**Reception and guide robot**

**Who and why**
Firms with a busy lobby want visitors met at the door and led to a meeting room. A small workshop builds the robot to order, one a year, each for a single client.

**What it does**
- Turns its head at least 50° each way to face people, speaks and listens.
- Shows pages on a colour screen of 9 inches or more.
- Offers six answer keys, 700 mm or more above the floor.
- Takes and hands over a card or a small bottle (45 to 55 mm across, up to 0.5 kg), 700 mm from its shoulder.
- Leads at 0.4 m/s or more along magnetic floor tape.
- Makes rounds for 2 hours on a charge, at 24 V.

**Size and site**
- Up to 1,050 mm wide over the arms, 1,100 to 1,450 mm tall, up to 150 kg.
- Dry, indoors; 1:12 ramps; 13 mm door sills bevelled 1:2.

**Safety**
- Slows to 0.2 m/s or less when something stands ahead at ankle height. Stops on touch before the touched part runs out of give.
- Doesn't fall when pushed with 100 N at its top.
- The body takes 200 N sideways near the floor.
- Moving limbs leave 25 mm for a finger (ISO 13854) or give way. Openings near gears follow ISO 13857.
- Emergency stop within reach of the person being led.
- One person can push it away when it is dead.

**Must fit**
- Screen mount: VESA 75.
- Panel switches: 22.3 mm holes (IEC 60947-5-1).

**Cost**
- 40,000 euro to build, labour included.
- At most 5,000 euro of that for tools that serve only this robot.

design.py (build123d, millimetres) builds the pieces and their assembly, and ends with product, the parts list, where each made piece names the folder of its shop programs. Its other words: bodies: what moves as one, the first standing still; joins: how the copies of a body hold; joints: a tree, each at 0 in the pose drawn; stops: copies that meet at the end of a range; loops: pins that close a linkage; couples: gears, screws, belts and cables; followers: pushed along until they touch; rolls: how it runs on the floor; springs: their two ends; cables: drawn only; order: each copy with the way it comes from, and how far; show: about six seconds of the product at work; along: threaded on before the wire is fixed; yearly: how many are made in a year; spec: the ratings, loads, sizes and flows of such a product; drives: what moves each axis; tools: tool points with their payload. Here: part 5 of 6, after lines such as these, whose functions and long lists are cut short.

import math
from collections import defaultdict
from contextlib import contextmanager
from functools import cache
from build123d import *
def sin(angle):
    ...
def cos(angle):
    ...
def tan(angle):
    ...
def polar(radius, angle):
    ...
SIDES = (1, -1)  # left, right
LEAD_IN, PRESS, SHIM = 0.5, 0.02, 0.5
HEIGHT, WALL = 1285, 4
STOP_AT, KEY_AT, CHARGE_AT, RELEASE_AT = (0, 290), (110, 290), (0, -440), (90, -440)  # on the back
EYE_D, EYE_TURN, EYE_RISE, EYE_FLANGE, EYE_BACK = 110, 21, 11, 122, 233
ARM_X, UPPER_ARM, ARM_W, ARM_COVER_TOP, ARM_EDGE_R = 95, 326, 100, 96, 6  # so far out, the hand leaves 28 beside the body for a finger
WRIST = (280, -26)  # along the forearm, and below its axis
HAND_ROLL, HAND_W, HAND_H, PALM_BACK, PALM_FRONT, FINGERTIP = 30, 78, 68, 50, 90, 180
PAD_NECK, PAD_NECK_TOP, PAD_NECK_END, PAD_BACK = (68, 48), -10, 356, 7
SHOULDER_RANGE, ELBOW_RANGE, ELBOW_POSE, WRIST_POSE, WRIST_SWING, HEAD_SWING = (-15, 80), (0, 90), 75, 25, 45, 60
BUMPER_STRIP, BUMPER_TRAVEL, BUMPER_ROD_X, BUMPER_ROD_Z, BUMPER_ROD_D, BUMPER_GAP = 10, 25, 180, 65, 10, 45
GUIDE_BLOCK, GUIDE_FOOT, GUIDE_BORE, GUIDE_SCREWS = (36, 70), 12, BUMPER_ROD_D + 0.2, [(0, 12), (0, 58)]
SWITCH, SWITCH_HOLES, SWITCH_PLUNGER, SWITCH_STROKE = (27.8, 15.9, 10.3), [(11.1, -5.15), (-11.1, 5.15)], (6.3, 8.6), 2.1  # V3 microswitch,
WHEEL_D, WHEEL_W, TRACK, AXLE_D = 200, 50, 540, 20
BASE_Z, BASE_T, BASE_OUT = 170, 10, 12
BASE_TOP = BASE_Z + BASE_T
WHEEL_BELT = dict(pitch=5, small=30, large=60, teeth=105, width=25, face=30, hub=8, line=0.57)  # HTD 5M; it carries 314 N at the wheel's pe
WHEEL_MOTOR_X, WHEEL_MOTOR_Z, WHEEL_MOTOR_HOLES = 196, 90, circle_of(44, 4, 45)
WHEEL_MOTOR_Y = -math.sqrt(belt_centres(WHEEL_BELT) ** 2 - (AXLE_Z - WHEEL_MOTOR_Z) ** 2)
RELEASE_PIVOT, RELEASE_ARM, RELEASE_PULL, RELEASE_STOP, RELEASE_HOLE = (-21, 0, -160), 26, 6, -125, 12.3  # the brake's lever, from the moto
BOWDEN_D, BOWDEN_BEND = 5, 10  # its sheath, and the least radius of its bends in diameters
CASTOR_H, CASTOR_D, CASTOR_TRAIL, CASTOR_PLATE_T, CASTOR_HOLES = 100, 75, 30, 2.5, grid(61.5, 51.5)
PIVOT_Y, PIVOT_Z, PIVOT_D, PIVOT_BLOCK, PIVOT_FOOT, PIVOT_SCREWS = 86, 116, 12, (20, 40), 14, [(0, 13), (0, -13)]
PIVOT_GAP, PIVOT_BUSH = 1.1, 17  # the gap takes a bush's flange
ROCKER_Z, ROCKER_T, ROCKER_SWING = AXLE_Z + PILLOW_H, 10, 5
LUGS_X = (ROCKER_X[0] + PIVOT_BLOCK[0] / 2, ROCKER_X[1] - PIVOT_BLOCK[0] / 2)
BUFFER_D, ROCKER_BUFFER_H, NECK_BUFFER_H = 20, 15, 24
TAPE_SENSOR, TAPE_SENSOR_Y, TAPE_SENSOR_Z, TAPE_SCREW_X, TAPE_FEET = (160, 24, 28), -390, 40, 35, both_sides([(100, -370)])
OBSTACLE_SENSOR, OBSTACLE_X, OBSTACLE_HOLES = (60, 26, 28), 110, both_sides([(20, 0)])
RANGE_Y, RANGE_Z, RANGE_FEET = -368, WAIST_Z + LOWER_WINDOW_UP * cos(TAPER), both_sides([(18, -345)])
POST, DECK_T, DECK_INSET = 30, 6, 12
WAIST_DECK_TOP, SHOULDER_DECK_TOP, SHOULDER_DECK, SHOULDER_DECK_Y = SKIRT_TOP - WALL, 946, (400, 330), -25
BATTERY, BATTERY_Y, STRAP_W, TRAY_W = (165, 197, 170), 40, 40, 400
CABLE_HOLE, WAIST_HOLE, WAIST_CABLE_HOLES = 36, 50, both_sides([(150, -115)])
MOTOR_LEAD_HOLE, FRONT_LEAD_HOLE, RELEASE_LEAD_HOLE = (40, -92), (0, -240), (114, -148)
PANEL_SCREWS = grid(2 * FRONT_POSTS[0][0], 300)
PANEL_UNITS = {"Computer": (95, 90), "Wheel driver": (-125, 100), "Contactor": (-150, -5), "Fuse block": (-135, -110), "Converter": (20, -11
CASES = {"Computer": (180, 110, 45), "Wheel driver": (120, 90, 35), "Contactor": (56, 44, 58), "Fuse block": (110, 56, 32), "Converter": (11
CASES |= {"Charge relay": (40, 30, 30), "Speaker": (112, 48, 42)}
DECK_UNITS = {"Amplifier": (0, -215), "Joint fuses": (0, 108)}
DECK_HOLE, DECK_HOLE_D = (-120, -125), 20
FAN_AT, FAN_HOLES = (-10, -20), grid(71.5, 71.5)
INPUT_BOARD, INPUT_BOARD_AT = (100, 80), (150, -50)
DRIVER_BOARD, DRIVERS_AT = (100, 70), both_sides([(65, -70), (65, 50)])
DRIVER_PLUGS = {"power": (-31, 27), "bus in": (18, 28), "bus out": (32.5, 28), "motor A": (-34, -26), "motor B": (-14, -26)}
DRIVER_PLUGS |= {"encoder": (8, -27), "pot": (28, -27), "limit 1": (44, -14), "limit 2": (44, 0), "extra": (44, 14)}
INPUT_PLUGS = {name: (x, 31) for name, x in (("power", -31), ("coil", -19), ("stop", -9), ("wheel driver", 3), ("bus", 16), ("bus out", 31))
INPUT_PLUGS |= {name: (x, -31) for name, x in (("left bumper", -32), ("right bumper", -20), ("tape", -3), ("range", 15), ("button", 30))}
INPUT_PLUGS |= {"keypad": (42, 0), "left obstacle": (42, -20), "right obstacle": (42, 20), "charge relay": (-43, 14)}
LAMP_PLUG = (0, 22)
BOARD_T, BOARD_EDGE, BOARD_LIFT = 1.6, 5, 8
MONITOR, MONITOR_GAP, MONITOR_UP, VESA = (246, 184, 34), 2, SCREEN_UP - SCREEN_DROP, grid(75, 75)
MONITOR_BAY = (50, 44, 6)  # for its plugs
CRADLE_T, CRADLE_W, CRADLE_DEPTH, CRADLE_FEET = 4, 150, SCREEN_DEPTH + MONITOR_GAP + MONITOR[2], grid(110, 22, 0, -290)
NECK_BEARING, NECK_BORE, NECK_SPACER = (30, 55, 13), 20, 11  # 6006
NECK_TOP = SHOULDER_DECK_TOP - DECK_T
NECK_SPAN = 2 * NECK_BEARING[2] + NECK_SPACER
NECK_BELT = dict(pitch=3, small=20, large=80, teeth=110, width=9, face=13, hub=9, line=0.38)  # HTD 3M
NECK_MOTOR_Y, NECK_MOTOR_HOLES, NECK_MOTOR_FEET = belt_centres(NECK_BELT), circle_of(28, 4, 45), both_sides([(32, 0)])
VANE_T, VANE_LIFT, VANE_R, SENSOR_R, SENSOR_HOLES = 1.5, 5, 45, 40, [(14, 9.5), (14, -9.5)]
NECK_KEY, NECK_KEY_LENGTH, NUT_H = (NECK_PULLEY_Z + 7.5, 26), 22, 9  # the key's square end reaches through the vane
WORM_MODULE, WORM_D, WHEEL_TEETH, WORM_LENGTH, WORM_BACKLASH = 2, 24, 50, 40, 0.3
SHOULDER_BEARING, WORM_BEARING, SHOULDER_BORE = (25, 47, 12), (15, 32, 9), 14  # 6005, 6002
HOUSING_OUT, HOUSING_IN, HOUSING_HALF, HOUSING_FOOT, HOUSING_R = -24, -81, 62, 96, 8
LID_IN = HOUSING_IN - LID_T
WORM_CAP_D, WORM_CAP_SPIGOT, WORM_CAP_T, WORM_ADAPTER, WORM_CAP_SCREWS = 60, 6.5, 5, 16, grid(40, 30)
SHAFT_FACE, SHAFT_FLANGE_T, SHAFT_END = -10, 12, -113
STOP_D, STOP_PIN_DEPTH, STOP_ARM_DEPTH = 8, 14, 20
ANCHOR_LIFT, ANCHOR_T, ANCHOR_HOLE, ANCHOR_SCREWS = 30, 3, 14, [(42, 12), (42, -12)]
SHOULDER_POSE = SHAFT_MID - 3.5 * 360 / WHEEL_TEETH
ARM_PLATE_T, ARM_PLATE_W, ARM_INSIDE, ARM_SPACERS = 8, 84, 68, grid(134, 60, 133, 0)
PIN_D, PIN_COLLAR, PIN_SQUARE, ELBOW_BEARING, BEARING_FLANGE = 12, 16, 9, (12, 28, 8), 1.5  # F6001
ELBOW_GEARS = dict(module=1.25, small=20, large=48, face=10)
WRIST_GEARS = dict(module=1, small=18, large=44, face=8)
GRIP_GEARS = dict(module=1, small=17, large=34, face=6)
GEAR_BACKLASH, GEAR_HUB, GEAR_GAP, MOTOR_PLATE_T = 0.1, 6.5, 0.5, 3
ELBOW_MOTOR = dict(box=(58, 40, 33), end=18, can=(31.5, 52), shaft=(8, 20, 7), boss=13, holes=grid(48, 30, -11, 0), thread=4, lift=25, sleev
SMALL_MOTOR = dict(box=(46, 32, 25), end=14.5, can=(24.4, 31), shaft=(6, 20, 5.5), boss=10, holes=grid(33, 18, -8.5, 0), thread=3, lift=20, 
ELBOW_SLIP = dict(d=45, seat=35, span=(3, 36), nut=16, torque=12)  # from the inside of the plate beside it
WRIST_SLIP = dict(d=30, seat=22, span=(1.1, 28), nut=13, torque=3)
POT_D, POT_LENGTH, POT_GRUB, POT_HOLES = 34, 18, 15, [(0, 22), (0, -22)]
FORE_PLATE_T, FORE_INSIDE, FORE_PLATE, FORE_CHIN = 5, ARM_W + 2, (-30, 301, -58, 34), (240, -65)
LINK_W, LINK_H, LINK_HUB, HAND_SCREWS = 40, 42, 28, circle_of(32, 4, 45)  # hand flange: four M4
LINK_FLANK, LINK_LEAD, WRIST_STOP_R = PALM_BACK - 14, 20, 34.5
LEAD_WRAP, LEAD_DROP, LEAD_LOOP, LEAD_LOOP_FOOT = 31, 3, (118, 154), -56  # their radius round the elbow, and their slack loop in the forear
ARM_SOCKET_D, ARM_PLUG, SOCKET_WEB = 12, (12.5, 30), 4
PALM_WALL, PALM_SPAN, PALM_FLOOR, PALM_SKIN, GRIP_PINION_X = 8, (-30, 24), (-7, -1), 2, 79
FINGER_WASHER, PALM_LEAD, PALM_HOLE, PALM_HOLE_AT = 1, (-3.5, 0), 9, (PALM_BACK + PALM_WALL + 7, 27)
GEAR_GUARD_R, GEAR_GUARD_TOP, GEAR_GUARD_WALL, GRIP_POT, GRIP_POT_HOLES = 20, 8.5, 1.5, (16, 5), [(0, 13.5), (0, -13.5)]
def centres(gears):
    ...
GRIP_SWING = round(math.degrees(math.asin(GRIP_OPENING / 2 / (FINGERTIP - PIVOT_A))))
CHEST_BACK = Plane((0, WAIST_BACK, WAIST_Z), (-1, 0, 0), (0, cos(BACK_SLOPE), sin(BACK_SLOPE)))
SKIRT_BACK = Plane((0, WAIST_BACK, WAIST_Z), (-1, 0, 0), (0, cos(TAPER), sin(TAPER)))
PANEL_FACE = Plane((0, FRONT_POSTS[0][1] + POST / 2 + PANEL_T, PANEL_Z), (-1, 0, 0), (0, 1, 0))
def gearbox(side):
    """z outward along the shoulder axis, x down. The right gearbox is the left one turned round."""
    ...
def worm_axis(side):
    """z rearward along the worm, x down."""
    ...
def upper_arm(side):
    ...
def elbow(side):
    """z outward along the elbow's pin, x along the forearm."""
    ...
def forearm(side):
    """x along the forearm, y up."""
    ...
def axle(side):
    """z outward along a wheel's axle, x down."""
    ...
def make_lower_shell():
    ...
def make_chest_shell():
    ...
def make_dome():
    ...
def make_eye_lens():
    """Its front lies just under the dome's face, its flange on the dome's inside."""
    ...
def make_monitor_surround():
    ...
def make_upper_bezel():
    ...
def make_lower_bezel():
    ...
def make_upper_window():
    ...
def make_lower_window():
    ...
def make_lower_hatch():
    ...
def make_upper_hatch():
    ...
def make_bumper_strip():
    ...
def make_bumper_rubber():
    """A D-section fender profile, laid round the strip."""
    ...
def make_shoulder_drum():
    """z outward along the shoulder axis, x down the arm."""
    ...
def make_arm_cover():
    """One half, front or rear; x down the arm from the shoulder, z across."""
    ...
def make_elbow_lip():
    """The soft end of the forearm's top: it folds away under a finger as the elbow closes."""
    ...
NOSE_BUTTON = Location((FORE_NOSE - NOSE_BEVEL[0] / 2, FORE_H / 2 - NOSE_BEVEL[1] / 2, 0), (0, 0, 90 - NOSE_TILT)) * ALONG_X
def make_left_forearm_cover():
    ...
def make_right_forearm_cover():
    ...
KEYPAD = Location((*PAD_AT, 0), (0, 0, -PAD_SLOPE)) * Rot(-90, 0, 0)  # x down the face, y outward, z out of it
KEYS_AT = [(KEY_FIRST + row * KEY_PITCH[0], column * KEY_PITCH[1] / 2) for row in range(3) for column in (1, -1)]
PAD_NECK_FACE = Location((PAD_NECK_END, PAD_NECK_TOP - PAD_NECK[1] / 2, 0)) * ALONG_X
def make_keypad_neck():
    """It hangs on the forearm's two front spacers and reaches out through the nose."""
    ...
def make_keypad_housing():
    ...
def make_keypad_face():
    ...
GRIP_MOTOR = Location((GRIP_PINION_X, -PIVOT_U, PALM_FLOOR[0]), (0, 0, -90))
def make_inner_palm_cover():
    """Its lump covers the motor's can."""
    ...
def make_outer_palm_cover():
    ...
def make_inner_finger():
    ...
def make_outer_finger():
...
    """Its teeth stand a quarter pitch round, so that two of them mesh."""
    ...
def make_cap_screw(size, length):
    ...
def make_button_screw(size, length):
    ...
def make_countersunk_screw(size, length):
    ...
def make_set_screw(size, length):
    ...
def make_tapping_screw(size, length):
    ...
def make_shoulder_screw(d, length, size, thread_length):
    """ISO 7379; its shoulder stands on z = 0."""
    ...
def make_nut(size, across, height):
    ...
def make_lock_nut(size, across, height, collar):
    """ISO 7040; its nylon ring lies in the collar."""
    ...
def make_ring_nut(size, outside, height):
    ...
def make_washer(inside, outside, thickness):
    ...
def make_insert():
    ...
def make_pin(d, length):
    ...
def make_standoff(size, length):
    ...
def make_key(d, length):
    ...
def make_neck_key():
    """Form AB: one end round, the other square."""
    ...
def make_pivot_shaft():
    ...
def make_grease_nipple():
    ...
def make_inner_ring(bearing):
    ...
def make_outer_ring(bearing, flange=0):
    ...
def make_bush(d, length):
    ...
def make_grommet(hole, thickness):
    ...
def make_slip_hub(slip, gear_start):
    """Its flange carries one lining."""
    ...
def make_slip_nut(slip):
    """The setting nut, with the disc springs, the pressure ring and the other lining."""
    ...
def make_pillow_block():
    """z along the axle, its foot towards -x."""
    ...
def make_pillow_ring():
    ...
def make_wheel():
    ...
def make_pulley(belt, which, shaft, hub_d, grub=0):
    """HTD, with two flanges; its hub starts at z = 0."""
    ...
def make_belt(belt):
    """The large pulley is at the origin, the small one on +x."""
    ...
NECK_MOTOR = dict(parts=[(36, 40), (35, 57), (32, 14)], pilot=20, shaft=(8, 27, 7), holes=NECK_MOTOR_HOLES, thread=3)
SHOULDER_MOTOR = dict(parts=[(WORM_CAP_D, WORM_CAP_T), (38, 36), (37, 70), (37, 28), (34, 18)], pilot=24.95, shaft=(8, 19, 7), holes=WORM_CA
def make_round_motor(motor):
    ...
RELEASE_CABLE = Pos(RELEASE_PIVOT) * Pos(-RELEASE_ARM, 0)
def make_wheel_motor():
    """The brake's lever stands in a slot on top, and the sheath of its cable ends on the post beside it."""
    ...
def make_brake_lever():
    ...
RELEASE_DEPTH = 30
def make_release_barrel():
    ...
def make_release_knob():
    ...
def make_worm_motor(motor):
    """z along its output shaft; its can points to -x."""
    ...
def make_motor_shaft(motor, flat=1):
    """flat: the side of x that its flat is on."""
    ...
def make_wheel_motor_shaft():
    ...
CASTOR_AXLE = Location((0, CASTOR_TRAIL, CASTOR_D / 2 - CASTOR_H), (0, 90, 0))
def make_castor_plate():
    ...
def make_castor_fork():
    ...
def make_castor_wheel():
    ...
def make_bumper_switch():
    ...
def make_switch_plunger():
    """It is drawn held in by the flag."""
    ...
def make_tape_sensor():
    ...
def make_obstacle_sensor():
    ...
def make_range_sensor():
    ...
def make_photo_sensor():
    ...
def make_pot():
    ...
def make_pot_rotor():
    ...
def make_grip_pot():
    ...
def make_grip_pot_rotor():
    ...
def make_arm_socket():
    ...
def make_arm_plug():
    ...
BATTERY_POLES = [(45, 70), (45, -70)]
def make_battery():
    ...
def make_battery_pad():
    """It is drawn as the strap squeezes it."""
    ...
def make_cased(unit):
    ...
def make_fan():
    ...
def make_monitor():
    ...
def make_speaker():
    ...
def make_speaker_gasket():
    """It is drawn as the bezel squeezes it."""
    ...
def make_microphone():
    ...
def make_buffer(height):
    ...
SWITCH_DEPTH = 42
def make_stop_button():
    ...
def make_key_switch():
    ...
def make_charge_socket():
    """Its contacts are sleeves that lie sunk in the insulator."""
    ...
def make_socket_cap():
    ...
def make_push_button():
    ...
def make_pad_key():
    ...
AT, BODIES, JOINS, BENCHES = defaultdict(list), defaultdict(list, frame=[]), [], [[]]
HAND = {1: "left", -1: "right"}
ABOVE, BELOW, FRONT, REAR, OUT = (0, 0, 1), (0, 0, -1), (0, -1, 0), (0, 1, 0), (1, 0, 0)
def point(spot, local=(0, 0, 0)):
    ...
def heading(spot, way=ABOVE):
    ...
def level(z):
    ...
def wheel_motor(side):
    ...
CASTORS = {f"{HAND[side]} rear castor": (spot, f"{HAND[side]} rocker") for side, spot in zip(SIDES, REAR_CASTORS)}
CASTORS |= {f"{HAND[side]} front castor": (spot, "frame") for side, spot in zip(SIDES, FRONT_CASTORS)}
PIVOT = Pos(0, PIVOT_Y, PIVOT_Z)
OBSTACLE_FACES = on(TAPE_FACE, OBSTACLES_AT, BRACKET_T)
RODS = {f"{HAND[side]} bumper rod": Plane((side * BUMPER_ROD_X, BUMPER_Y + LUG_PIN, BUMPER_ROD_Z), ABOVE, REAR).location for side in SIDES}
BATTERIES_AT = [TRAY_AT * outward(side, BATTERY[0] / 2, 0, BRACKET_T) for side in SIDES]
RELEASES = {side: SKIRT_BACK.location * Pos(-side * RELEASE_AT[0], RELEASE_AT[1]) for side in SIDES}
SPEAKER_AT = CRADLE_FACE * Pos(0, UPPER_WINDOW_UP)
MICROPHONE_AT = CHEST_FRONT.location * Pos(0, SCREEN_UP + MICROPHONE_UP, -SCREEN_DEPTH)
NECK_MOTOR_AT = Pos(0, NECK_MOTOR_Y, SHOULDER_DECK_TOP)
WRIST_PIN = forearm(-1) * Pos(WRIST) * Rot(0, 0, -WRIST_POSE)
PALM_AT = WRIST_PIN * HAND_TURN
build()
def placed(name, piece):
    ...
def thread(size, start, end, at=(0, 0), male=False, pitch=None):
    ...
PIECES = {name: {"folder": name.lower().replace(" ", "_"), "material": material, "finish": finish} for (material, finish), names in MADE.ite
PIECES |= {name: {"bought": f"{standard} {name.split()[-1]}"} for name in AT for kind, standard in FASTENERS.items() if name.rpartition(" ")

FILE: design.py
PIECES["Shoulder shaft"]["threads"] = [thread(SHOULDER_BEARING[0], SHAFT_END, LID_IN - VANE_LIFT, male=True, pitch=1.5)]
PIECES["Neck shaft"]["threads"] = [thread(NECK_BEARING[0], NECK_END, NECK_TOP - NECK_SPAN + 1.5, male=True, pitch=1.5)]


def hinge(name, parent, spot, way=ABOVE, moves=None, **more):
    return {"name": name, "type": "hinge", "on": parent, "moves": moves or name, "at": point(spot), "axis": heading(spot, way), **more}


def slide(name, spot, travel, way=REAR, **more):
    return {"name": name, "type": "slide", "on": "frame", "moves": name, "at": point(spot), "axis": list(way), "range": [0, travel], **more}


def from_pose(limits, pose):
    return [round(limit - pose, 1) for limit in limits]


# Each peak is set by its driver's current limit; the slip hubs of elbows and wrist give way at the same torque
def drive(joint, motor, copy, rated, peak, speed, brake=False):
    return {"joint": joint, "by": [f"{motor}-{copy}", f"{motor} shaft-{copy}"], "rated": rated, "peak": peak, "speed": speed, "brake": brake}


def gearing(follows, leader, ratio, *between):
    return {"follows": follows, "drive": leader, "ratio": ratio, "between": list(between)}


def teeth_ratio(gears):
    return -gears["large"] / gears["small"]


# The driven ranges are the controller's. The head's rubber buffers and the metal stops of the arms and fingers lie a few degrees beyond them.
JOINTS = [
    *[hinge(f"{HAND[side]} rocker", "frame", PIVOT * Pos(side * sum(LUGS_X) / 2, 0), OUT, range=[-ROCKER_SWING, ROCKER_SWING], holds_by="load") for side in SIDES],
    *[slide(name, spot * level(ROD_LENGTH - GUIDE_BLOCK[1] / 2), BUMPER_TRAVEL) for name, spot in RODS.items()],
    hinge("bumper", "right bumper rod", AT["Bumper lug"][1], BELOW),
    *[slide(f"{HAND[side]} plunger", spot * Pos(*SWITCH_PLUNGER, SWITCH[2] / 2), SWITCH_STROKE) for side, spot in zip(SIDES, AT["Switch plunger"])],
    hinge("head", "frame", level(NECK_TOP), range=[-HEAD_SWING, HEAD_SWING]),
    hinge("neck motor", "frame", NECK_MOTOR_AT),
]
COUPLES = [{"follows": "neck motor", "drive": "head", "between": ["Neck motor pulley-1", "Neck pulley-1"], "belt": "Neck belt-1"}]
DRIVES = [drive("head", "Neck motor", 1, 2, 5, 45)]
for name, (spot, holder) in CASTORS.items():
    JOINTS += [hinge(name, holder, Pos(*spot, CASTOR_H), holds_by="load"), hinge(f"{name} wheel", name, Pos(*spot, CASTOR_H) * CASTOR_AXLE)]
for copy, side in enumerate(SIDES, 1):
    hand, forward = HAND[side], (0, 0, -side)
    JOINTS += [
        slide(f"{hand} release", RELEASES[side], RELEASE_PULL, heading(RELEASES[side]), holds_by=[f"Release knob-{copy}", f"Release barrel-{copy}"]),
        hinge(f"{hand} brake lever", f"{hand} rocker", wheel_motor(side) * Pos(RELEASE_PIVOT), REAR),
        hinge(f"{hand} wheel", f"{hand} rocker", axle(side) * level(TRACK / 2), (0, 0, side)),
        hinge(f"{hand} wheel motor", f"{hand} rocker", wheel_motor(side), (0, 0, side)),
        hinge(f"{hand} shoulder", "frame", gearbox(side), forward, f"{hand} upper arm", range=from_pose(SHOULDER_RANGE, SHOULDER_POSE)),
        hinge(f"{hand} worm", "frame", worm_axis(side)),
        hinge(f"{hand} elbow", f"{hand} upper arm", elbow(side), forward, f"{hand} forearm", range=from_pose(ELBOW_RANGE, ELBOW_POSE)),
        hinge(f"{hand} elbow motor", f"{hand} upper arm", upper_arm(side) * Pos(UPPER_ARM - centres(ELBOW_GEARS), 0, ARM_X), forward),
    ]
    COUPLES += [
        {"follows": f"{hand} wheel motor", "drive": f"{hand} wheel", "between": [f"Wheel motor pulley-{copy}", f"Axle pulley-{copy}"], "belt": f"Wheel belt-{copy}"},
        {"follows": f"{hand} brake lever", "drive": f"{hand} release", "ratio": round(math.degrees(1 / RELEASE_ARM), 2), "cable": True},
        gearing(f"{hand} worm", f"{hand} shoulder", WHEEL_TEETH, f"Worm-{copy}", f"Worm wheel-{copy}"),
        gearing(f"{hand} elbow motor", f"{hand} elbow", teeth_ratio(ELBOW_GEARS), f"Elbow pinion-{copy}", f"Elbow gear-{copy}"),
    ]
    DRIVES += [
        drive(f"{hand} wheel", "Wheel motor", copy, 7, 15, 288, True),
        drive(f"{hand} shoulder", "Shoulder motor", copy, 25, 40, 30, True),
        drive(f"{hand} elbow", "Elbow motor", copy, 9, ELBOW_SLIP["torque"], 40, True),
    ]
JOINTS += [
    hinge("wrist", "right forearm", WRIST_PIN, moves="hand", range=[-WRIST_SWING, WRIST_SWING]),
    hinge("wrist motor", "right forearm", forearm(-1) * Pos(WRIST_MOTOR_AT)),
    hinge("gripper", "hand", PALM_AT * Pos(FINGER_PIVOTS[0]), moves="inner finger", range=[0, GRIP_SWING]),
    hinge("outer finger", "hand", PALM_AT * Pos(FINGER_PIVOTS[1])),
    hinge("grip motor", "hand", PALM_AT * GRIP_MOTOR),
]
COUPLES += [
    gearing("wrist motor", "wrist", teeth_ratio(WRIST_GEARS), "Wrist pinion-1", "Wrist gear-1"),
    gearing("outer finger", "gripper", -1, "Finger gear-2", "Finger gear-1"),
    gearing("grip motor", "outer finger", teeth_ratio(GRIP_GEARS), "Grip pinion-1", "Finger gear-2"),
]
DRIVES += [drive("wrist", "Wrist motor", 1, 2, WRIST_SLIP["torque"], 44, True), drive("gripper", "Grip motor", 1, 2.7, 3, 30, True)]

LEAD_Z = ARM_X + ARM_INSIDE / 2 - 3.5  # the arm's leads run along the outer plate


def via(frame, *spots, body="frame"):
    return [(body, (frame * Pos(spot)).position) for spot in spots]


def free(*spots):
    return via(Location(), *spots)


def cable(d, corners, finish="black rubber", bend=4):
    """Runs straight from corner to corner, and rounds each with a radius of so many diameters where there is room."""
    spots = [spot for _, spot in corners]
    legs = [b - a for a, b in zip(spots, spots[1:])]
    ways = [leg.normalized() for leg in legs]
    needs = [0, *(bend * d * tan(a.get_angle(b) / 2) for a, b in zip(ways, ways[1:])), 0]
    room = [min(1, 0.96 * leg.length / (a + b + 0.01)) for leg, a, b in zip(legs, needs, needs[1:])]
    through = [(corners[0][0], spots[0], ways[0])]
    for k, (body, spot) in list(enumerate(corners))[1:-1]:
        back = needs[k] * min(room[k - 1], room[k])
        through += [(body, spot - ways[k - 1] * back, ways[k - 1]), (body, spot + ways[k] * back, ways[k])][: 2 if back > 0.5 else 1]
    through.append((corners[-1][0], spots[-1], ways[-1]))
    return {"d": d, "finish": finish, "through": [[body, [round(v, 2) for v in spot], [round(v, 4) for v in way]] for body, spot, way in through]}


def terminal(unit, x, y, lane):
    """From a unit on the panel straight back to the lane that its cable runs in."""
    at, height = (INPUT_BOARD_AT, BOARD_LIFT + BOARD_T) if unit == "Input board" else (PANEL_UNITS[unit], CASES[unit][2])
    spot = PANEL_FACE.from_local_coords((at[0] + x, at[1] + y, height))
    return free(spot, (spot.X, lane, spot.Z))


def input_plug(name, lane):
    return terminal("Input board", *INPUT_PLUGS[name], lane)


def patch(d, start, end, lane, finish="black rubber"):
    return cable(d, terminal(*start, lane) + terminal(*end, lane)[::-1], finish)


def riser(side, x, y, top):
    """Up through a hole in the waist deck."""
    hole_x, hole_y = WAIST_CABLE_HOLES[0]
    return free(*[(side * hole_x + x, hole_y + y, z) for z in (WAIST_DECK_TOP - 30, top)])


def deck_drop(x, y, z, top):
    return free((x, y, top), (x, y, z))


def driver_plug(driver, name, top, shift=0):
    """Down on to a plug of one of the joint drivers."""
    (x, y), (dx, dy) = DRIVERS_AT[driver], DRIVER_PLUGS[name]
    return deck_drop(x + dx + shift, y + dy, WAIST_DECK_TOP + BOARD_LIFT + BOARD_T, top)


def deck_plug(unit, x, top, y=0):
    return deck_drop(DECK_UNITS[unit][0] + x, DECK_UNITS[unit][1] + y, WAIST_DECK_TOP + CASES[unit][2], top)


def charge_pin(turn, depth):
    return via(SKIRT_BACK.location * Pos(CHARGE_AT), (*polar(5.5, turn), -WALL - 13.5), (*polar(5.5, turn), -depth))


def pole(battery, which):
    return via(BATTERIES_AT[battery], *[(*BATTERY_POLES[which], BATTERY[2] + up) for up in (6, 46)])


UNDER_BASE = BASE_Z - 15


def from_below(name, x, y, lane):
    """Up through the base plate's front hole, under the panel and to the input board."""
    hole_x, hole_y = FRONT_LEAD_HOLE
    plug = input_plug(name, lane)
    return free((hole_x + x, hole_y + y, UNDER_BASE), (hole_x + x, hole_y + y, 250 + x), (plug[1][1].X, lane, 250 + x)) + plug[::-1]


def in_arm(side, *spots):
    """y is forward in both arms."""
    return via(upper_arm(side), *[(x, -side * y, z) for x, y, z in spots], body=f"{HAND[side]} upper arm")


def through_shoulder(side, d, turn, body_run, arm_run):
    """Two leads: in at the hollow shaft's inner end and round to the arm's plug, and on from its socket."""
    x, y = polar(3.2, turn)
    socket, z = SOCKET_AT.position.X, ARM_X - x
    start = via(upper_arm(side), (x, -side * y, SHAFT_END - 52 - 4 * x))
    return [cable(d, body_run + start + in_arm(side, (x, y, z), (socket - 2 - ARM_PLUG[1], y, z))), cable(d, in_arm(side, (socket + 16, y, z), (socket + 40, y, z)) + arm_run)]


def past_elbow(side, lane, end):
    """Over the elbow's motor, round the front of its slip hub, through the cover's slot and down into a slack loop, which rises to end (y, z). The leads lie side by side."""
    (rear, front), wrap, y, foot = LEAD_LOOP, LEAD_WRAP + lane, lane - LEAD_DROP, LEAD_LOOP_FOOT + lane
    arm = in_arm(side, (160, 10 + lane, LEAD_Z), (230, 10 + lane, LEAD_Z), (UPPER_ARM - 56, wrap, LEAD_Z), (UPPER_ARM - 26, wrap, ARM_X))
    turn = (wrap - y * cos(ELBOW_POSE)) / sin(ELBOW_POSE)
    return arm + in_forearm(side, (turn, y, 0), (rear + lane, y, 0), (rear + lane, foot, 0), (front - lane, foot, 0), (front - lane, *end))


def in_forearm(side, *spots):
    return via(forearm(side), *spots, body=f"{HAND[side]} forearm")


def arm_cables(side, driver):
    can_end = UPPER_ARM - centres(ELBOW_GEARS) + ELBOW_MOTOR["end"] - ELBOW_MOTOR["box"][0] - ELBOW_MOTOR["can"][1]
    can_z = ARM_X - ARM_INSIDE / 2 + ELBOW_MOTOR["lift"] + MOTOR_PLATE_T + ELBOW_MOTOR["box"][2] / 2
    motor_end = HOUSING_HALF + WORM_ADAPTER + sum(length for _, length in SHOULDER_MOTOR["parts"])
    motor = via(worm_axis(side), (0, 0, motor_end), (0, 0, motor_end + 30)) + free((side * 150, 215, 790))
    limits = [via(gearbox(side) * at, (14, 0, 11), (14, 0, 40)) + driver_plug(driver, f"limit {k}", 770) for k, at in enumerate(LIMIT_SENSORS, 1)]
    return [
        cable(5, motor + driver_plug(driver, "motor A", 790)),
        cable(4, via(worm_axis(side), (-10, 0, motor_end), (-10, 0, motor_end + 30)) + free((side * 150, 215, 802)) + driver_plug(driver, "encoder", 802)),
        *[cable(3, run) for run in limits],
        cable(3, via(worm_axis(side), (10, 0, motor_end), (10, 0, motor_end + 30)) + free((side * 150, 215, 778)) + driver_plug(driver, "extra", 778)),
        *through_shoulder(side, 3, 0, driver_plug(driver, "motor B", 780)[::-1], in_arm(side, (160, 0, can_z), (can_end, 0, can_z))),
        *through_shoulder(side, 3, -60, driver_plug(driver, "pot", 780)[::-1], in_arm(side, (160, 0, LEAD_Z - 1), (UPPER_ARM - POT_D / 2, 0, LEAD_Z - 1))),
    ]


def into_hand(shift):
    """Over the wrist's spacer, in at the link's side and through the palm's wall."""
    z = LINK_W / 2 + 6 + shift
    link = via(WRIST_PIN, (-8, 17, z), (12, 15, z), (LINK_LEAD + shift, 0, z), (LINK_LEAD + shift, 0, -shift), body="hand")
    return in_forearm(-1, (215, -6, z)) + link + via(PALM_AT, (PALM_BACK - 8, shift, 3), (PALM_HOLE_AT[0], shift, 3.5), body="hand")


def switch_lead(k, name, lane):
    tab = AT["Bumper switch"][k] * Pos(-SWITCH[0] / 2 - 8, 4.5, SWITCH[2] / 2)
    x, y, _ = tab.position
    return cable(3, free(tab.position, (x, y, UNDER_BASE), (x, FRONT_LEAD_HOLE[1] - 5, UNDER_BASE)) + from_below(name, 9 * SIDES[k], -5, lane))


def obstacle_lead(k, name, lane):
    side, (width, _, _) = SIDES[k], OBSTACLE_SENSOR
    x, y = side * (OBSTACLE_X + width / 2 + 11), TAPE_SENSOR_Y + 22
    start = via(OBSTACLE_FACES[k], (side * width / 2, 0, 5), (side * (width / 2 + 11), 0, 5))
    return cable(3, start + free((x, y, TAPE_SENSOR_Z), (x, y, UNDER_BASE - 10), (side * 30, y + 20, UNDER_BASE)) + from_below(name, 4 * side, -9, lane))


def wheel_lead(side):
    x, y = MOTOR_LEAD_HOLE
    plug = terminal("Wheel driver", -30 * side, -30, y - 8)
    motor = via(Location(), (side * x, WHEEL_MOTOR_Y + 25, WHEEL_MOTOR_Z), (side * x, y, WHEEL_MOTOR_Z), body=f"{HAND[side]} rocker")
    return cable(8, motor + free((side * x, y, 400 - 20 * side), (plug[1][1].X, y - 8, 480)) + plug[::-1])


def release_cable(side):
    """A Bowden cable from the brake's lever, past the battery, to its handle."""
    x, y = WHEEL_MOTOR_X + RELEASE_STOP + 3 + BOWDEN_BEND * BOWDEN_D, RELEASE_LEAD_HOLE[1]
    lane, z, spot = BATTERY[0] + 20, BASE_TOP + 90, wheel_motor(side) * RELEASE_CABLE
    motor = via(spot, (0, 0, 2), body=f"{HAND[side]} brake lever") + via(spot, (0, 0, x - WHEEL_MOTOR_X - RELEASE_PIVOT[2]), body=f"{HAND[side]} rocker")
    run = free((side * x, y, z), (side * lane, y + 70, z), (side * lane, 150, z))
    return cable(BOWDEN_D, motor + run + via(RELEASES[side], (0, 0, -110)) + via(RELEASES[side], (0, 0, 4 - RELEASE_DEPTH), body=f"{HAND[side]} release"), bend=BOWDEN_BEND)


def eye_lead(side):
    lamp = Rot(0, 0, side * EYE_TURN) * LAMP_AT
    neck = free((4 * side, 0, NECK_END - 60)) + via(Location(), (4 * side, 0, HEAD_PLATE_TOP + 60), body="head")
    return cable(2.5, driver_plug(1, "extra", 760, 1.3 * side)[::-1] + neck + via(lamp, (0, 40, -50), (0, 40, 16), (*LAMP_PLUG, 16), (*LAMP_PLUG, BOARD_T), body="head"))


def back_switch(at, z):
    start = via(CHEST_BACK.location, (*at, -SWITCH_DEPTH), (*at, -SWITCH_DEPTH - 45))
    return start + free((start[1][1].X, start[1][1].Y, z))


def monitor_plug(x):
    return via(CRADLE_FACE, (x, MONITOR_UP, -70), (x, MONITOR_UP, MONITOR_BAY[2]))


WRIST_CAN = WRIST_MOTOR_AT[0] + SMALL_MOTOR["end"] - SMALL_MOTOR["box"][0] - SMALL_MOTOR["can"][1], WRIST[1], SMALL_MOTOR["lift"] + MOTOR_PLATE_T + SMALL_MOTOR["box"][2] / 2 - FORE_INSIDE / 2
RED = "red rubber"

# Supply rails
#   24 V, 40 A main fuse: two 12 V batteries in series, through the fuse block. The return bar is bonded to the frame at a screw of the panel.
#   24 V charge, 10 A: fuse block, charge relay, socket. The socket's plus is dead until the charger's plug bridges a pilot contact to 0 V and pulls the relay in.
#   24 V drives, 30 A: fuse block and contactor, then the wheel driver (2 x 8 A peak) and the joint fuses; a return lead runs beside each.
#   24 V joints, 2 x 7.5 A and 2 x 2 A: joint fuses, and a two-core lead to each driver. It feeds bridges and brakes only.
#   24 V control, 5 A: fuse block, out and back through the key switch, then the converter, the fan, the input board and, along the bus, the
#   four drivers. Each board makes its own 5 V, 0.2 A, from it, so encoders, sensors and eyes stay alive when the contactor drops.
#   12 V, 6 A: converter to computer (1.7 A), monitor (0.7 A) and amplifier (0.5 A).
# Drives and inputs; each bridge of the four drivers has its own fixed current limit, and reports its current
#   Wheel motors, their brakes and encoders: wheel driver, one 8 mm cable each. A handle on the back lifts each brake without power.
#   Joint drivers, one an arm: shoulder (motor 3.2 A, brake, encoder, two limit sensors) and elbow (motor 1.2 A on doubled contacts, pot).
#   Neck driver: neck (motor 0.4 A, encoder, home sensor) and both eye lamps.
#   Hand driver: wrist (motor 0.4 A, pot) and gripper (motor 0.22 A, which gives 21 N at the tips, pot).
#   Input board: range sensor, tape sensor, keypad and push button, and three chains of contacts that need no program:
#     stop button and charge relay, to the contactor's coil: either one cuts all drives, and the brakes close;
#     both bumper switches, to the wheel driver's forward enable: a touch brakes the wheels, and leaves only backing off at creep speed;
#     both obstacle sensors, to its creep input: with anything at ankle height within 0.8 m it runs at 0.15 m/s, and stops in 18 of the bumper's 25 mm.
#   Computer: RS-485 to the wheel driver, the input board and the four drivers; video to the monitor; sound to and from the amplifier.
# On each board, leads that would do harm if swapped differ in their plugs' series or number of ways
CABLES = [
    cable(7, pole(0, 0) + pole(1, 1)[::-1], RED),
    cable(7, pole(0, 1) + terminal("Fuse block", -30, 6, -100)[::-1], RED),
    cable(7, pole(1, 0) + terminal("Fuse block", 40, -12, -100)[::-1]),
    cable(6, charge_pin(45, 110) + free((0, 215, 420), (-140, -80, 420)) + terminal("Charge relay", -12, 6, -104)[::-1]),
    patch(6, ("Charge relay", -12, -6), ("Fuse block", 10, 16), -92, RED),
    cable(3, terminal("Charge relay", 12, 0, -118) + input_plug("charge relay", -118)[::-1]),
    *[release_cable(side) for side in SIDES],
    cable(4, terminal("Fuse block", -46, -16, -150) + via(PANEL_FACE.location, (*PANEL_SCREWS[3], 48), (*PANEL_SCREWS[3], 5)), "green rubber"),
    patch(6, ("Fuse block", -15, -12), ("Contactor", 0, -10), -108, RED),
    patch(6, ("Contactor", -12, 10), ("Wheel driver", -45, 0), -112, RED),
    patch(6, ("Fuse block", -35, -20), ("Wheel driver", -48, 20), -122),
    cable(6, terminal("Contactor", 12, 10, -115) + riser(1, -12, 0, 724) + deck_plug("Joint fuses", 34, 724, -6), RED),
    cable(6, terminal("Fuse block", 12, -18, -98) + riser(1, -6, 14, 732) + deck_plug("Joint fuses", 34, 732, 8)),
    *[cable(4.5, deck_plug("Joint fuses", x, top)[::-1] + driver_plug(driver, "power", top), RED) for driver, x, top in ((0, 0, 712), (1, 15, 704), (2, -15, 712), (3, -30, 704))],
    cable(5, terminal("Fuse block", -45, 16, -125) + free((185, -125, 520)) + riser(1, 10, -10, 745) + back_switch(KEY_AT, 745)[::-1], RED),
    patch(5, ("Fuse block", 40, 16), ("Converter", -40, 20), -135, RED),
    cable(4, terminal("Fuse block", 25, -18, -142) + input_plug("power", -142)[::-1], RED),
    cable(3, terminal("Fuse block", 25, 16, -150) + via(PANEL_FACE.location, (FAN_AT[0] - 28, FAN_AT[1] - 70, 48), (FAN_AT[0] - 28, FAN_AT[1] - 70, 12), (FAN_AT[0] - 28, FAN_AT[1] - 40, 12))),
    patch(5, ("Converter", 40, 20), ("Computer", -50, -40), -128, RED),
    cable(4, terminal("Converter", 40, 0, -120) + riser(-1, 14, -5, 815) + monitor_plug(8), RED),
    cable(4, terminal("Converter", 40, -20, -110) + riser(-1, 14, 5, 720) + deck_plug("Amplifier", -30, 720), RED),
    *[wheel_lead(side) for side in SIDES],
    patch(4, ("Computer", -75, 30), ("Wheel driver", 45, 20), -135),
    cable(4, terminal("Computer", 20, -40, -136) + input_plug("bus", -136)[::-1]),
    cable(3, input_plug("wheel driver", -122) + terminal("Wheel driver", 45, -20, -122)[::-1]),
    cable(4, input_plug("bus out", -114) + riser(-1, 6, -13, 712) + driver_plug(2, "bus in", 712)),
    *[cable(4, driver_plug(a, "bus out", top)[::-1] + driver_plug(b, "bus in", top)) for a, b, top in ((2, 3, 690), (3, 1, 696), (1, 0, 690))],
    cable(6, terminal("Computer", 60, 10, -125) + riser(-1, -5, -12, 800) + monitor_plug(-8)),
    cable(4, terminal("Computer", 75, 30, -120) + riser(-1, -14, -5, 728) + deck_plug("Amplifier", -10, 728)),
    cable(3, input_plug("coil", -104) + terminal("Contactor", 20, -14, -104)[::-1]),
    cable(4, input_plug("stop", -108) + riser(-1, -14, 6, 752) + back_switch(STOP_AT, 752)[::-1]),
    switch_lead(0, "left bumper", -150),
    switch_lead(1, "right bumper", -150),
    obstacle_lead(0, "left obstacle", -144),
    obstacle_lead(1, "right obstacle", -140),
    cable(4, via(TAPE_FACE, (0, 0, -TAPE_SENSOR[2]), (0, 0, -45), (0, UNDER_BASE - TAPE_SENSOR_Z, -45)) + from_below("tape", 0, 6, -150)),
    cable(3, via(RANGE_FACE, (0, -6.5, 6), (0, -50, 6), (-50, -50, 6)) + free((input_plug("range", -150)[1][1].X, -150, RANGE_Z - 50)) + input_plug("range", -150)[::-1]),
    cable(3, deck_plug("Amplifier", 10, 720)[::-1] + via(SPEAKER_AT, (95, 0, -30), (95, 0, 22), (CASES["Speaker"][0] / 2, 0, 22))),
    cable(3, deck_plug("Amplifier", 30, 800)[::-1] + via(MICROPHONE_AT, (0, 3, -45), (0, 3, 0))),
    *[cable(4, driver_plug(1, plug, 760)[::-1] + free((x, NECK_MOTOR_Y, 800), (x, NECK_MOTOR_Y, SHOULDER_DECK_TOP - sum(length for _, length in NECK_MOTOR["parts"])))) for plug, x in (("motor A", -6), ("encoder", 6))],
    cable(3, driver_plug(1, "limit 1", 765)[::-1] + free((DECK_HOLE[0] + 4, DECK_HOLE[1] + 3, 860), (DECK_HOLE[0] + 4, DECK_HOLE[1] + 3, SHOULDER_DECK_TOP + 9)) + via(level(SHOULDER_DECK_TOP) * NECK_SENSOR, (42, 0, 7), (20, 0, 7))),
    *[eye_lead(side) for side in SIDES],
    *arm_cables(1, 0),
    *arm_cables(-1, 2),
    *through_shoulder(1, 4, 180, input_plug("keypad", -100) + riser(-1, 5, 14, 735) + free((100, -20, 735)), past_elbow(1, -2, (-20, 0))
                      + in_forearm(1, (220, PAD_NECK_FACE.position.Y, 0), (PAD_NECK_END + 20, PAD_NECK_FACE.position.Y, 0)) + via(forearm(1) * KEYPAD, (KEYS_AT[0][0] - 7, KEYS_AT[0][1], -18), body="left forearm")),
    *through_shoulder(1, 2.5, 90, input_plug("button", -96) + riser(-1, -4, 4, 741) + free((100, -12, 741)), past_elbow(1, 3, (0, -6))
                      + in_forearm(1, (190, 50, -6)) + via(forearm(1) * NOSE_BUTTON, (0, 22, -16), (0, 7, -16), body="left forearm")),
    *through_shoulder(-1, 3, 240, driver_plug(3, "motor A", 780)[::-1], past_elbow(-1, -5, WRIST_CAN[1:]) + in_forearm(-1, WRIST_CAN)),
    *through_shoulder(-1, 3, 60, driver_plug(3, "pot", 780)[::-1], past_elbow(-1, 5, (WRIST[1], 20)) + in_forearm(-1, (220, WRIST[1], FORE_INSIDE / 2 - 7), (WRIST[0] - POT_D / 2, WRIST[1], FORE_INSIDE / 2 - 7))),
    *through_shoulder(-1, 2.5, 120, driver_plug(3, "motor B", 780)[::-1], past_elbow(-1, 1.5, (-6, 12)) + into_hand(1.4)
                      + via(PALM_AT, (*PALM_HOLE_AT, 7), (*PALM_HOLE_AT, -12), (GRIP_PINION_X - 12, PALM_HOLE_AT[1], -18), body="hand")),

    *through_shoulder(-1, 2.5, 180, driver_plug(3, "extra", 780)[::-1], past_elbow(-1, -1.5, (-6, 9)) + into_hand(-1.4)
                      + via(PALM_AT * Pos(*GRIP_POT_AT, GEAR_GUARD_TOP + 3), (-14, 0, 0), (-GRIP_POT[0] / 2, 0, 0), body="hand")),
]

if __name__ == "__main__":
    assembly = Compound(children=[
        *placed("Base plate", make_base_plate()),  # Base plate
        *placed("Lower post", make_lower_post()),  # Lower post
        *placed("Electronics panel", make_electronics_panel()),  # Electronics panel
        *placed("Input board", make_input_board()),  # Input board
        *placed("Axle", make_axle()),  # Axle
        *placed("Motor bracket", make_motor_bracket()),  # Motor bracket
        *placed("Left belt guard", make_left_belt_guard()),  # Left belt guard
        *placed("Right belt guard", make_right_belt_guard()),  # Right belt guard
        *placed("Castor spacer", make_castor_spacer()),  # Castor spacer
        *placed("Castor pillar", make_castor_pillar()),  # Castor pillar
        *placed("Rocker", make_rocker()),  # Rocker
        *placed("Rocker lug", make_rocker_lug()),  # Rocker lug
        *placed("Pivot block", make_pivot_block()),  # Pivot block
        *placed("Tape bracket", make_tape_bracket()),  # Tape bracket
        *placed("Bumper strip", make_bumper_strip()),  # Bumper strip
        *placed("Bumper lug", make_bumper_lug()),  # Bumper lug
        *placed("Bumper rod", make_bumper_rod()),  # Bumper rod
        *placed("Bumper spring", make_bumper_spring()),  # Bumper spring
        *placed("Guide block", make_guide_block()),  # Guide block
        *placed("Bumper flag", make_bumper_flag()),  # Bumper flag
        *placed("Range bracket", make_range_bracket()),  # Range bracket
        *placed("Skirt stay", make_skirt_stay()),  # Skirt stay
        *placed("Battery tray", make_battery_tray()),  # Battery tray
        *placed("Battery strap", make_battery_strap()),  # Battery strap
        *placed("Waist deck", make_waist_deck()),  # Waist deck
        *placed("Joint driver", make_joint_driver()),  # Joint driver
        *placed("Neck driver", make_neck_driver()),  # Neck driver
        *placed("Hand driver", make_hand_driver()),  # Hand driver
        *placed("Monitor cradle", make_monitor_cradle()),  # Monitor cradle
        *placed("Upper post", make_upper_post()),  # Upper post
        *placed("Lower shell", make_lower_shell()),  # Lower shell
        *placed("Lower bezel", make_lower_bezel()),  # Lower bezel
        *placed("Lower window", make_lower_window()),  # Lower window
        *placed("Seam guide", make_seam_guide()),  # Seam guide
        *placed("Shoulder housing", make_shoulder_housing()),  # Shoulder housing
        *placed("Shoulder shaft", make_shoulder_shaft()),  # Shoulder shaft
        *placed("Shoulder spacer", make_shoulder_spacer()),  # Shoulder spacer
        *placed("Worm cap", make_worm_cap()),  # Worm cap
        *placed("Motor adapter", make_motor_adapter()),  # Motor adapter
        *placed("Shoulder lid", make_shoulder_lid()),  # Shoulder lid
        *placed("Vane spacer", make_vane_spacer()),  # Vane spacer
        *placed("Shoulder vane", make_shoulder_vane()),  # Shoulder vane
        *placed("Lead anchor", make_lead_anchor()),  # Lead anchor
        *placed("Shoulder deck", make_shoulder_deck()),  # Shoulder deck
        *placed("Neck housing", make_neck_housing()),  # Neck housing
        *placed("Neck outer spacer", make_neck_outer_spacer()),  # Neck outer spacer
        *placed("Neck inner spacer", make_neck_inner_spacer()),  # Neck inner spacer
        *placed("Neck shaft", make_neck_shaft()),  # Neck shaft
        *placed("Neck vane", make_neck_vane()),  # Neck vane
        *placed("Neck motor plate", make_neck_motor_plate()),  # Neck motor plate
        *placed("Chest shell", make_chest_shell()),  # Chest shell
        *placed("Monitor surround", make_monitor_surround()),  # Monitor surround
        *placed("Upper bezel", make_upper_bezel()),  # Upper bezel
        *placed("Upper window", make_upper_window()),  # Upper window
        *placed("Arm hub", make_arm_hub()),  # Arm hub
        *placed("Drum back", make_drum_back()),  # Drum back
        *placed("Inner arm plate", make_inner_arm_plate()),  # Inner arm plate
        *placed("Arm pillar", make_arm_pillar()),  # Arm pillar
        *placed("Socket holder", make_socket_holder()),  # Socket holder
        *placed("Elbow pin", make_elbow_pin()),  # Elbow pin
        *placed("Elbow gear", make_elbow_gear()),  # Elbow gear
        *placed("Elbow motor plate", make_elbow_motor_plate()),  # Elbow motor plate
        *placed("Elbow pinion", make_elbow_pinion()),  # Elbow pinion
        *placed("Outer arm plate", make_outer_arm_plate()),  # Outer arm plate
        *placed("Elbow spacer", make_elbow_spacer()),  # Elbow spacer
        *placed("Arm cover", make_arm_cover()),  # Arm cover
        *placed("Forearm plate", make_forearm_plate()),  # Forearm plate
        *placed("Forearm pillar", make_forearm_pillar()),  # Forearm pillar
        *placed("Elbow stop", make_elbow_stop()),  # Elbow stop
        *placed("Keypad neck", make_keypad_neck()),  # Keypad neck
        *placed("Left forearm cover", make_left_forearm_cover()),  # Left forearm cover
        *placed("Elbow lip", make_elbow_lip()),  # Elbow lip
        *placed("Keypad housing", make_keypad_housing()),  # Keypad housing
        *placed("Keypad face", make_keypad_face()),  # Keypad face
        *placed("Shoulder drum", make_shoulder_drum()),  # Shoulder drum
        *placed("Wrist pin", make_wrist_pin()),  # Wrist pin
        *placed("Wrist gear", make_wrist_gear()),  # Wrist gear
        *placed("Wrist guard", make_wrist_guard()),  # Wrist guard
        *placed("Wrist link", make_wrist_link()),  # Wrist link
        *placed("Wrist spacer", make_wrist_spacer()),  # Wrist spacer
        *placed("Wrist motor plate", make_wrist_motor_plate()),  # Wrist motor plate
        *placed("Wrist pinion", make_wrist_pinion()),  # Wrist pinion
        *placed("Right forearm cover", make_right_forearm_cover()),  # Right forearm cover
        *placed("Palm", make_palm()),  # Palm
        *placed("Grip pinion", make_grip_pinion()),  # Grip pinion
        *placed("Finger gear", make_finger_gear()),  # Finger gear
        *placed("Gear guard", make_gear_guard()),  # Gear guard
        *placed("Inner finger", make_inner_finger()),  # Inner finger
        *placed("Finger pad", make_finger_pad()),  # Finger pad
        *placed("Outer finger", make_outer_finger()),  # Outer finger
        *placed("Inner palm cover", make_inner_palm_cover()),  # Inner palm cover
        *placed("Outer palm cover", make_outer_palm_cover()),  # Outer palm cover
        *placed("Head plate", make_head_plate()),  # Head plate
        *placed("Dome bracket", make_dome_bracket()),  # Dome bracket
        *placed("Eye cup", make_eye_cup()),  # Eye cup
        *placed("Eye lamp", make_eye_lamp()),  # Eye lamp
        *placed("Dome", make_dome()),  # Dome
        *placed("Eye lens", make_eye_lens()),  # Eye lens
        *placed("Dome rest", make_dome_rest()),  # Dome rest
        *placed("Lower hatch", make_lower_hatch()),  # Lower hatch
        *placed("Upper hatch", make_upper_hatch()),  # Upper hatch
        *placed("Grommet 36", make_grommet(CABLE_HOLE, BASE_T)),  # Grommet 36
        *placed("Computer", make_cased("Computer")),  # Computer
        *placed("Wheel driver", make_cased("Wheel driver")),  # Wheel driver
        *placed("Contactor", make_cased("Contactor")),  # Contactor
        *placed("Fuse block", make_cased("Fuse block")),  # Fuse block
        *placed("Converter", make_cased("Converter")),  # Converter
        *placed("Charge relay", make_cased("Charge relay")),  # Charge relay
        *placed("Fan", make_fan()),  # Fan
        *placed("Standoff M3x8", make_standoff(3, 8)),  # Standoff M3x8
        *placed("Key 6x6x32", make_key(20, 32)),  # Key 6x6x32
        *placed("Axle pulley", make_pulley(WHEEL_BELT, "large", AXLE_D, 40, 5)),  # Axle pulley
        *placed("Pillow block", make_pillow_block()),  # Pillow block
        *placed("Pillow block ring", make_pillow_ring()),  # Pillow block ring
        *placed("Foot washer", make_washer(10.5, 25, 4)),  # Foot washer
        *placed("Spring washer", make_washer(10.2, 18.1, 2.2)),  # Spring washer
        *placed("Wheel motor", make_wheel_motor()),  # Wheel motor
        *placed("Wheel motor shaft", make_wheel_motor_shaft()),  # Wheel motor shaft
        *placed("Brake lever", make_brake_lever()),  # Brake lever
        *placed("Wheel motor pulley", make_pulley(WHEEL_BELT, "small", 12, 32, 4)),  # Wheel motor pulley
        *placed("Wheel belt", make_belt(WHEEL_BELT)),  # Wheel belt
        *placed("Key 6x6x36", make_key(20, 36)),  # Key 6x6x36
        *placed("Wheel", make_wheel()),  # Wheel
        *placed("Axle washer", make_washer(8.4, 30, 4)),  # Axle washer
        *placed("Wedge washer", make_washer(8.7, 13.5, 2.5)),  # Wedge washer
        *placed("Castor plate", make_castor_plate()),  # Castor plate
        *placed("Castor fork", make_castor_fork()),  # Castor fork
        *placed("Castor wheel", make_castor_wheel()),  # Castor wheel
        *placed("Rocker bush", make_bush(PIVOT_D, PIVOT_BUSH)),  # Rocker bush
        *placed("Pivot shaft", make_pivot_shaft()),  # Pivot shaft
        *placed("Pivot washer", make_washer(6.4, 18, 1.6)),  # Pivot washer
        *placed("Rocker buffer", make_buffer(ROCKER_BUFFER_H)),  # Rocker buffer
        *placed("Tape sensor", make_tape_sensor()),  # Tape sensor
        *placed("Obstacle sensor", make_obstacle_sensor()),  # Obstacle sensor
        *placed("Bumper pin", make_shoulder_screw(8, 8, 6, 11)),  # Bumper pin
        *placed("Bumper rubber", make_bumper_rubber()),  # Bumper rubber
        *placed("Bumper switch", make_bumper_switch()),  # Bumper switch
        *placed("Switch plunger", make_switch_plunger()),  # Switch plunger
        *placed("Range sensor", make_range_sensor()),  # Range sensor
        *placed("Battery", make_battery()),  # Battery
        *placed("Battery pad", make_battery_pad()),  # Battery pad
        *placed("Amplifier", make_cased("Amplifier")),  # Amplifier
        *placed("Joint fuses", make_cased("Joint fuses")),  # Joint fuses
        *placed("Grommet 50", make_grommet(WAIST_HOLE, DECK_T)),  # Grommet 50
        *placed("Insert M4", make_insert()),  # Insert M4
        *placed("Charge socket", make_charge_socket()),  # Charge socket
        *placed("Socket nut", make_nut(20, 24, 2.5)),  # Socket nut
        *placed("Socket cap", make_socket_cap()),  # Socket cap
        *placed("Release barrel", make_release_barrel()),  # Release barrel
        *placed("Release knob", make_release_knob()),  # Release knob
        *placed("Panel nut", make_nut(12, 15, 2.5)),  # Panel nut
        *placed("Cradle grommet", make_grommet(CABLE_HOLE, CRADLE_T)),  # Cradle grommet
        *placed("Monitor", make_monitor()),  # Monitor
        *placed("Stop pin", make_pin(STOP_D, 24)),  # Stop pin
        *placed("Bearing 6005 outer", make_outer_ring(SHOULDER_BEARING)),  # Bearing 6005 outer
        *placed("Bearing 6005 inner", make_inner_ring(SHOULDER_BEARING)),  # Bearing 6005 inner
        *placed("Stop arm", make_pin(STOP_D, 40)),  # Stop arm
        *placed("Key 8x5x28", make_key(25, 28)),  # Key 8x5x28
        *placed("Worm wheel", make_worm_wheel()),  # Worm wheel
        *placed("Worm", make_worm()),  # Worm
        *placed("Bearing 6002 outer", make_outer_ring(WORM_BEARING)),  # Bearing 6002 outer
        *placed("Bearing 6002 inner", make_inner_ring(WORM_BEARING)),  # Bearing 6002 inner
        *placed("Worm shim", make_washer(22, 31.9, SHIM)),  # Worm shim
        *placed("Shoulder motor", make_round_motor(SHOULDER_MOTOR)),  # Shoulder motor
        *placed("Shoulder motor shaft", make_motor_shaft(SHOULDER_MOTOR)),  # Shoulder motor shaft
        *placed("Lid shim", make_washer(37, 46.9, SHIM)),  # Lid shim
        *placed("Grease nipple", make_grease_nipple()),  # Grease nipple
        *placed("Shaft nut M25", make_ring_nut(25, 38, NUT_H)),  # Shaft nut M25
        *placed("Photo sensor", make_photo_sensor()),  # Photo sensor
        *placed("Standoff M5x30", make_standoff(5, 30)),  # Standoff M5x30
        *placed("Cord grip", make_grommet(ANCHOR_HOLE, ANCHOR_T)),  # Cord grip
        *placed("Standoff M5x20", make_standoff(5, 20)),  # Standoff M5x20
        *placed("Grommet 20", make_grommet(DECK_HOLE_D, DECK_T)),  # Grommet 20
        *placed("Bearing 6006 outer", make_outer_ring(NECK_BEARING)),  # Bearing 6006 outer
        *placed("Bearing 6006 inner", make_inner_ring(NECK_BEARING)),  # Bearing 6006 inner
        *placed("Neck key", make_neck_key()),  # Neck key
        *placed("Neck pulley", make_pulley(NECK_BELT, "large", NECK_BEARING[0], 50)),  # Neck pulley
        *placed("Shaft nut M30", make_ring_nut(30, 45, NUT_H)),  # Shaft nut M30
        *placed("Neck motor", make_round_motor(NECK_MOTOR)),  # Neck motor
        *placed("Neck motor shaft", make_motor_shaft(NECK_MOTOR, -1)),  # Neck motor shaft
        *placed("Neck motor pulley", make_pulley(NECK_BELT, "small", 8, 15, 3)),  # Neck motor pulley
        *placed("Neck belt", make_belt(NECK_BELT)),  # Neck belt
        *placed("Neck buffer", make_buffer(NECK_BUFFER_H)),  # Neck buffer
        *placed("Speaker", make_speaker()),  # Speaker
        *placed("Speaker gasket", make_speaker_gasket()),  # Speaker gasket
        *placed("Microphone", make_microphone()),  # Microphone
        *placed("Stop button", make_stop_button()),  # Stop button
        *placed("Switch nut", make_ring_nut(22, 29, 6)),  # Switch nut
        *placed("Key switch", make_key_switch()),  # Key switch
        *placed("Bearing F6001 outer", make_outer_ring(ELBOW_BEARING, BEARING_FLANGE)),  # Bearing F6001 outer
        *placed("Bearing F6001 inner", make_inner_ring(ELBOW_BEARING)),  # Bearing F6001 inner
        *placed("Key 4x4x25", make_key(12, 25)),  # Key 4x4x25
        *placed("Slip hub", make_slip_hub(ELBOW_SLIP, ELBOW_GEAR_START)),  # Slip hub
        *placed("Slip nut", make_slip_nut(ELBOW_SLIP)),  # Slip nut
        *placed("Arm socket", make_arm_socket()),  # Arm socket
        *placed("Arm plug", make_arm_plug()),  # Arm plug
        *placed("Elbow shim", make_washer(PIN_D, 17, 1.5)),  # Elbow shim
        *placed("Elbow sleeve", make_washer(4.3, 8, ELBOW_MOTOR["lift"])),  # Elbow sleeve
        *placed("Elbow motor", make_worm_motor(ELBOW_MOTOR)),  # Elbow motor
        *placed("Elbow motor shaft", make_motor_shaft(ELBOW_MOTOR)),  # Elbow motor shaft
        *placed("Pot", make_pot()),  # Pot
        *placed("Pot rotor", make_pot_rotor()),  # Pot rotor
        *placed("Elbow washer", make_washer(5.3, 15, 1.2)),  # Elbow washer
        *placed("Push button", make_push_button()),  # Push button
        *placed("Button nut", make_nut(16, 19, 3)),  # Button nut
        *placed("White key", make_pad_key()),  # White key
        *placed("Brown key", make_pad_key()),  # Brown key
        *placed("Wrist bush", make_bush(PIN_D, 6)),  # Wrist bush
        *placed("Wrist shim", make_washer(PIN_D, 18, SHIM)),  # Wrist shim
        *placed("Key 4x4x20", make_key(12, 20)),  # Key 4x4x20
        *placed("Key 4x4x28", make_key(12, 28)),  # Key 4x4x28
        *placed("Wrist slip hub", make_slip_hub(WRIST_SLIP, WRIST_GEAR_START)),  # Wrist slip hub
        *placed("Wrist slip nut", make_slip_nut(WRIST_SLIP)),  # Wrist slip nut
        *placed("Wrist sleeve", make_washer(4.3, 8, SMALL_MOTOR["lift"])),  # Wrist sleeve
        *placed("Wrist motor", make_worm_motor(SMALL_MOTOR)),  # Wrist motor
        *placed("Wrist motor shaft", make_motor_shaft(SMALL_MOTOR)),  # Wrist motor shaft
        *placed("Cable bush", make_washer(6.4, 7.9, PALM_WALL)),  # Cable bush
        *placed("Grommet 9", make_grommet(PALM_HOLE, PALM_FLOOR[1] - PALM_FLOOR[0])),  # Grommet 9
        *placed("Grip motor", make_worm_motor(SMALL_MOTOR)),  # Grip motor
        *placed("Grip motor shaft", make_motor_shaft(SMALL_MOTOR)),  # Grip motor shaft
        *placed("Grip pot", make_grip_pot()),  # Grip pot
        *placed("Grip pot rotor", make_grip_pot_rotor()),  # Grip pot rotor
        *placed("Finger shim", make_washer(6.1, 12, FINGER_WASHER)),  # Finger shim
        *placed("Finger screw", make_shoulder_screw(6, 30, 5, 9.5)),  # Finger screw
        *placed("Button screw M3x12", make_button_screw(3, 12)),  # Button screw M3x12
        *placed("Button screw M3x8", make_button_screw(3, 8)),  # Button screw M3x8
        *placed("Button screw M4x10", make_button_screw(4, 10)),  # Button screw M4x10
        *placed("Button screw M4x20", make_button_screw(4, 20)),  # Button screw M4x20
        *placed("Button screw M4x8", make_button_screw(4, 8)),  # Button screw M4x8
        *placed("Button screw M5x10", make_button_screw(5, 10)),  # Button screw M5x10
        *placed("Button screw M5x12", make_button_screw(5, 12)),  # Button screw M5x12
        *placed("Button screw M5x16", make_button_screw(5, 16)),  # Button screw M5x16
        *placed("Cap screw M10x30", make_cap_screw(10, 30)),  # Cap screw M10x30
        *placed("Cap screw M3x16", make_cap_screw(3, 16)),  # Cap screw M3x16
        *placed("Cap screw M3x20", make_cap_screw(3, 20)),  # Cap screw M3x20
        *placed("Cap screw M3x6", make_cap_screw(3, 6)),  # Cap screw M3x6
        *placed("Cap screw M3x8", make_cap_screw(3, 8)),  # Cap screw M3x8
        *placed("Cap screw M4x10", make_cap_screw(4, 10)),  # Cap screw M4x10
        *placed("Cap screw M4x12", make_cap_screw(4, 12)),  # Cap screw M4x12
        *placed("Cap screw M4x16", make_cap_screw(4, 16)),  # Cap screw M4x16
        *placed("Cap screw M4x30", make_cap_screw(4, 30)),  # Cap screw M4x30
        *placed("Cap screw M4x35", make_cap_screw(4, 35)),  # Cap screw M4x35
        *placed("Cap screw M5x10", make_cap_screw(5, 10)),  # Cap screw M5x10
        *placed("Cap screw M5x12", make_cap_screw(5, 12)),  # Cap screw M5x12
        *placed("Cap screw M5x16", make_cap_screw(5, 16)),  # Cap screw M5x16
        *placed("Cap screw M5x25", make_cap_screw(5, 25)),  # Cap screw M5x25
        *placed("Cap screw M5x80", make_cap_screw(5, 80)),  # Cap screw M5x80
        *placed("Cap screw M6x12", make_cap_screw(6, 12)),  # Cap screw M6x12
        *placed("Cap screw M6x25", make_cap_screw(6, 25)),  # Cap screw M6x25
        *placed("Cap screw M6x30", make_cap_screw(6, 30)),  # Cap screw M6x30
        *placed("Cap screw M8x20", make_cap_screw(8, 20)),  # Cap screw M8x20
        *placed("Cap screw M8x25", make_cap_screw(8, 25)),  # Cap screw M8x25
        *placed("Cap screw M8x45", make_cap_screw(8, 45)),  # Cap screw M8x45
        *placed("Cap screw M8x90", make_cap_screw(8, 90)),  # Cap screw M8x90
        *placed("Countersunk screw M3x10", make_countersunk_screw(3, 10)),  # Countersunk screw M3x10
        *placed("Countersunk screw M3x16", make_countersunk_screw(3, 16)),  # Countersunk screw M3x16
        *placed("Countersunk screw M4x12", make_countersunk_screw(4, 12)),  # Countersunk screw M4x12
        *placed("Countersunk screw M4x20", make_countersunk_screw(4, 20)),  # Countersunk screw M4x20
        *placed("Countersunk screw M6x25", make_countersunk_screw(6, 25)),  # Countersunk screw M6x25
        *placed("Dowel 3x10", make_pin(3, 10)),  # Dowel 3x10
        *placed("Dowel 6x20", make_pin(6, 20)),  # Dowel 6x20
        *placed("Lock nut M5", make_lock_nut(5, 8, 4.7, 1.5)),  # Lock nut M5
        *placed("Set screw M3x4", make_set_screw(3, 4)),  # Set screw M3x4
        *placed("Set screw M3x5", make_set_screw(3, 5)),  # Set screw M3x5
        *placed("Set screw M4x10", make_set_screw(4, 10)),  # Set screw M4x10
        *placed("Set screw M4x5", make_set_screw(4, 5)),  # Set screw M4x5
        *placed("Set screw M4x6", make_set_screw(4, 6)),  # Set screw M4x6
        *placed("Set screw M5x10", make_set_screw(5, 10)),  # Set screw M5x10
        *placed("Set screw M6x6", make_set_screw(6, 6)),  # Set screw M6x6
        *placed("Tapping screw 2.9x9.5", make_tapping_screw(2.9, 9.5)),  # Tapping screw 2.9x9.5
        *placed("Tapping screw 4.2x19", make_tapping_screw(4.2, 19)),  # Tapping screw 4.2x19
        *placed("Thin nut M5", make_nut(5, 8, 2.5)),  # Thin nut M5
    ])
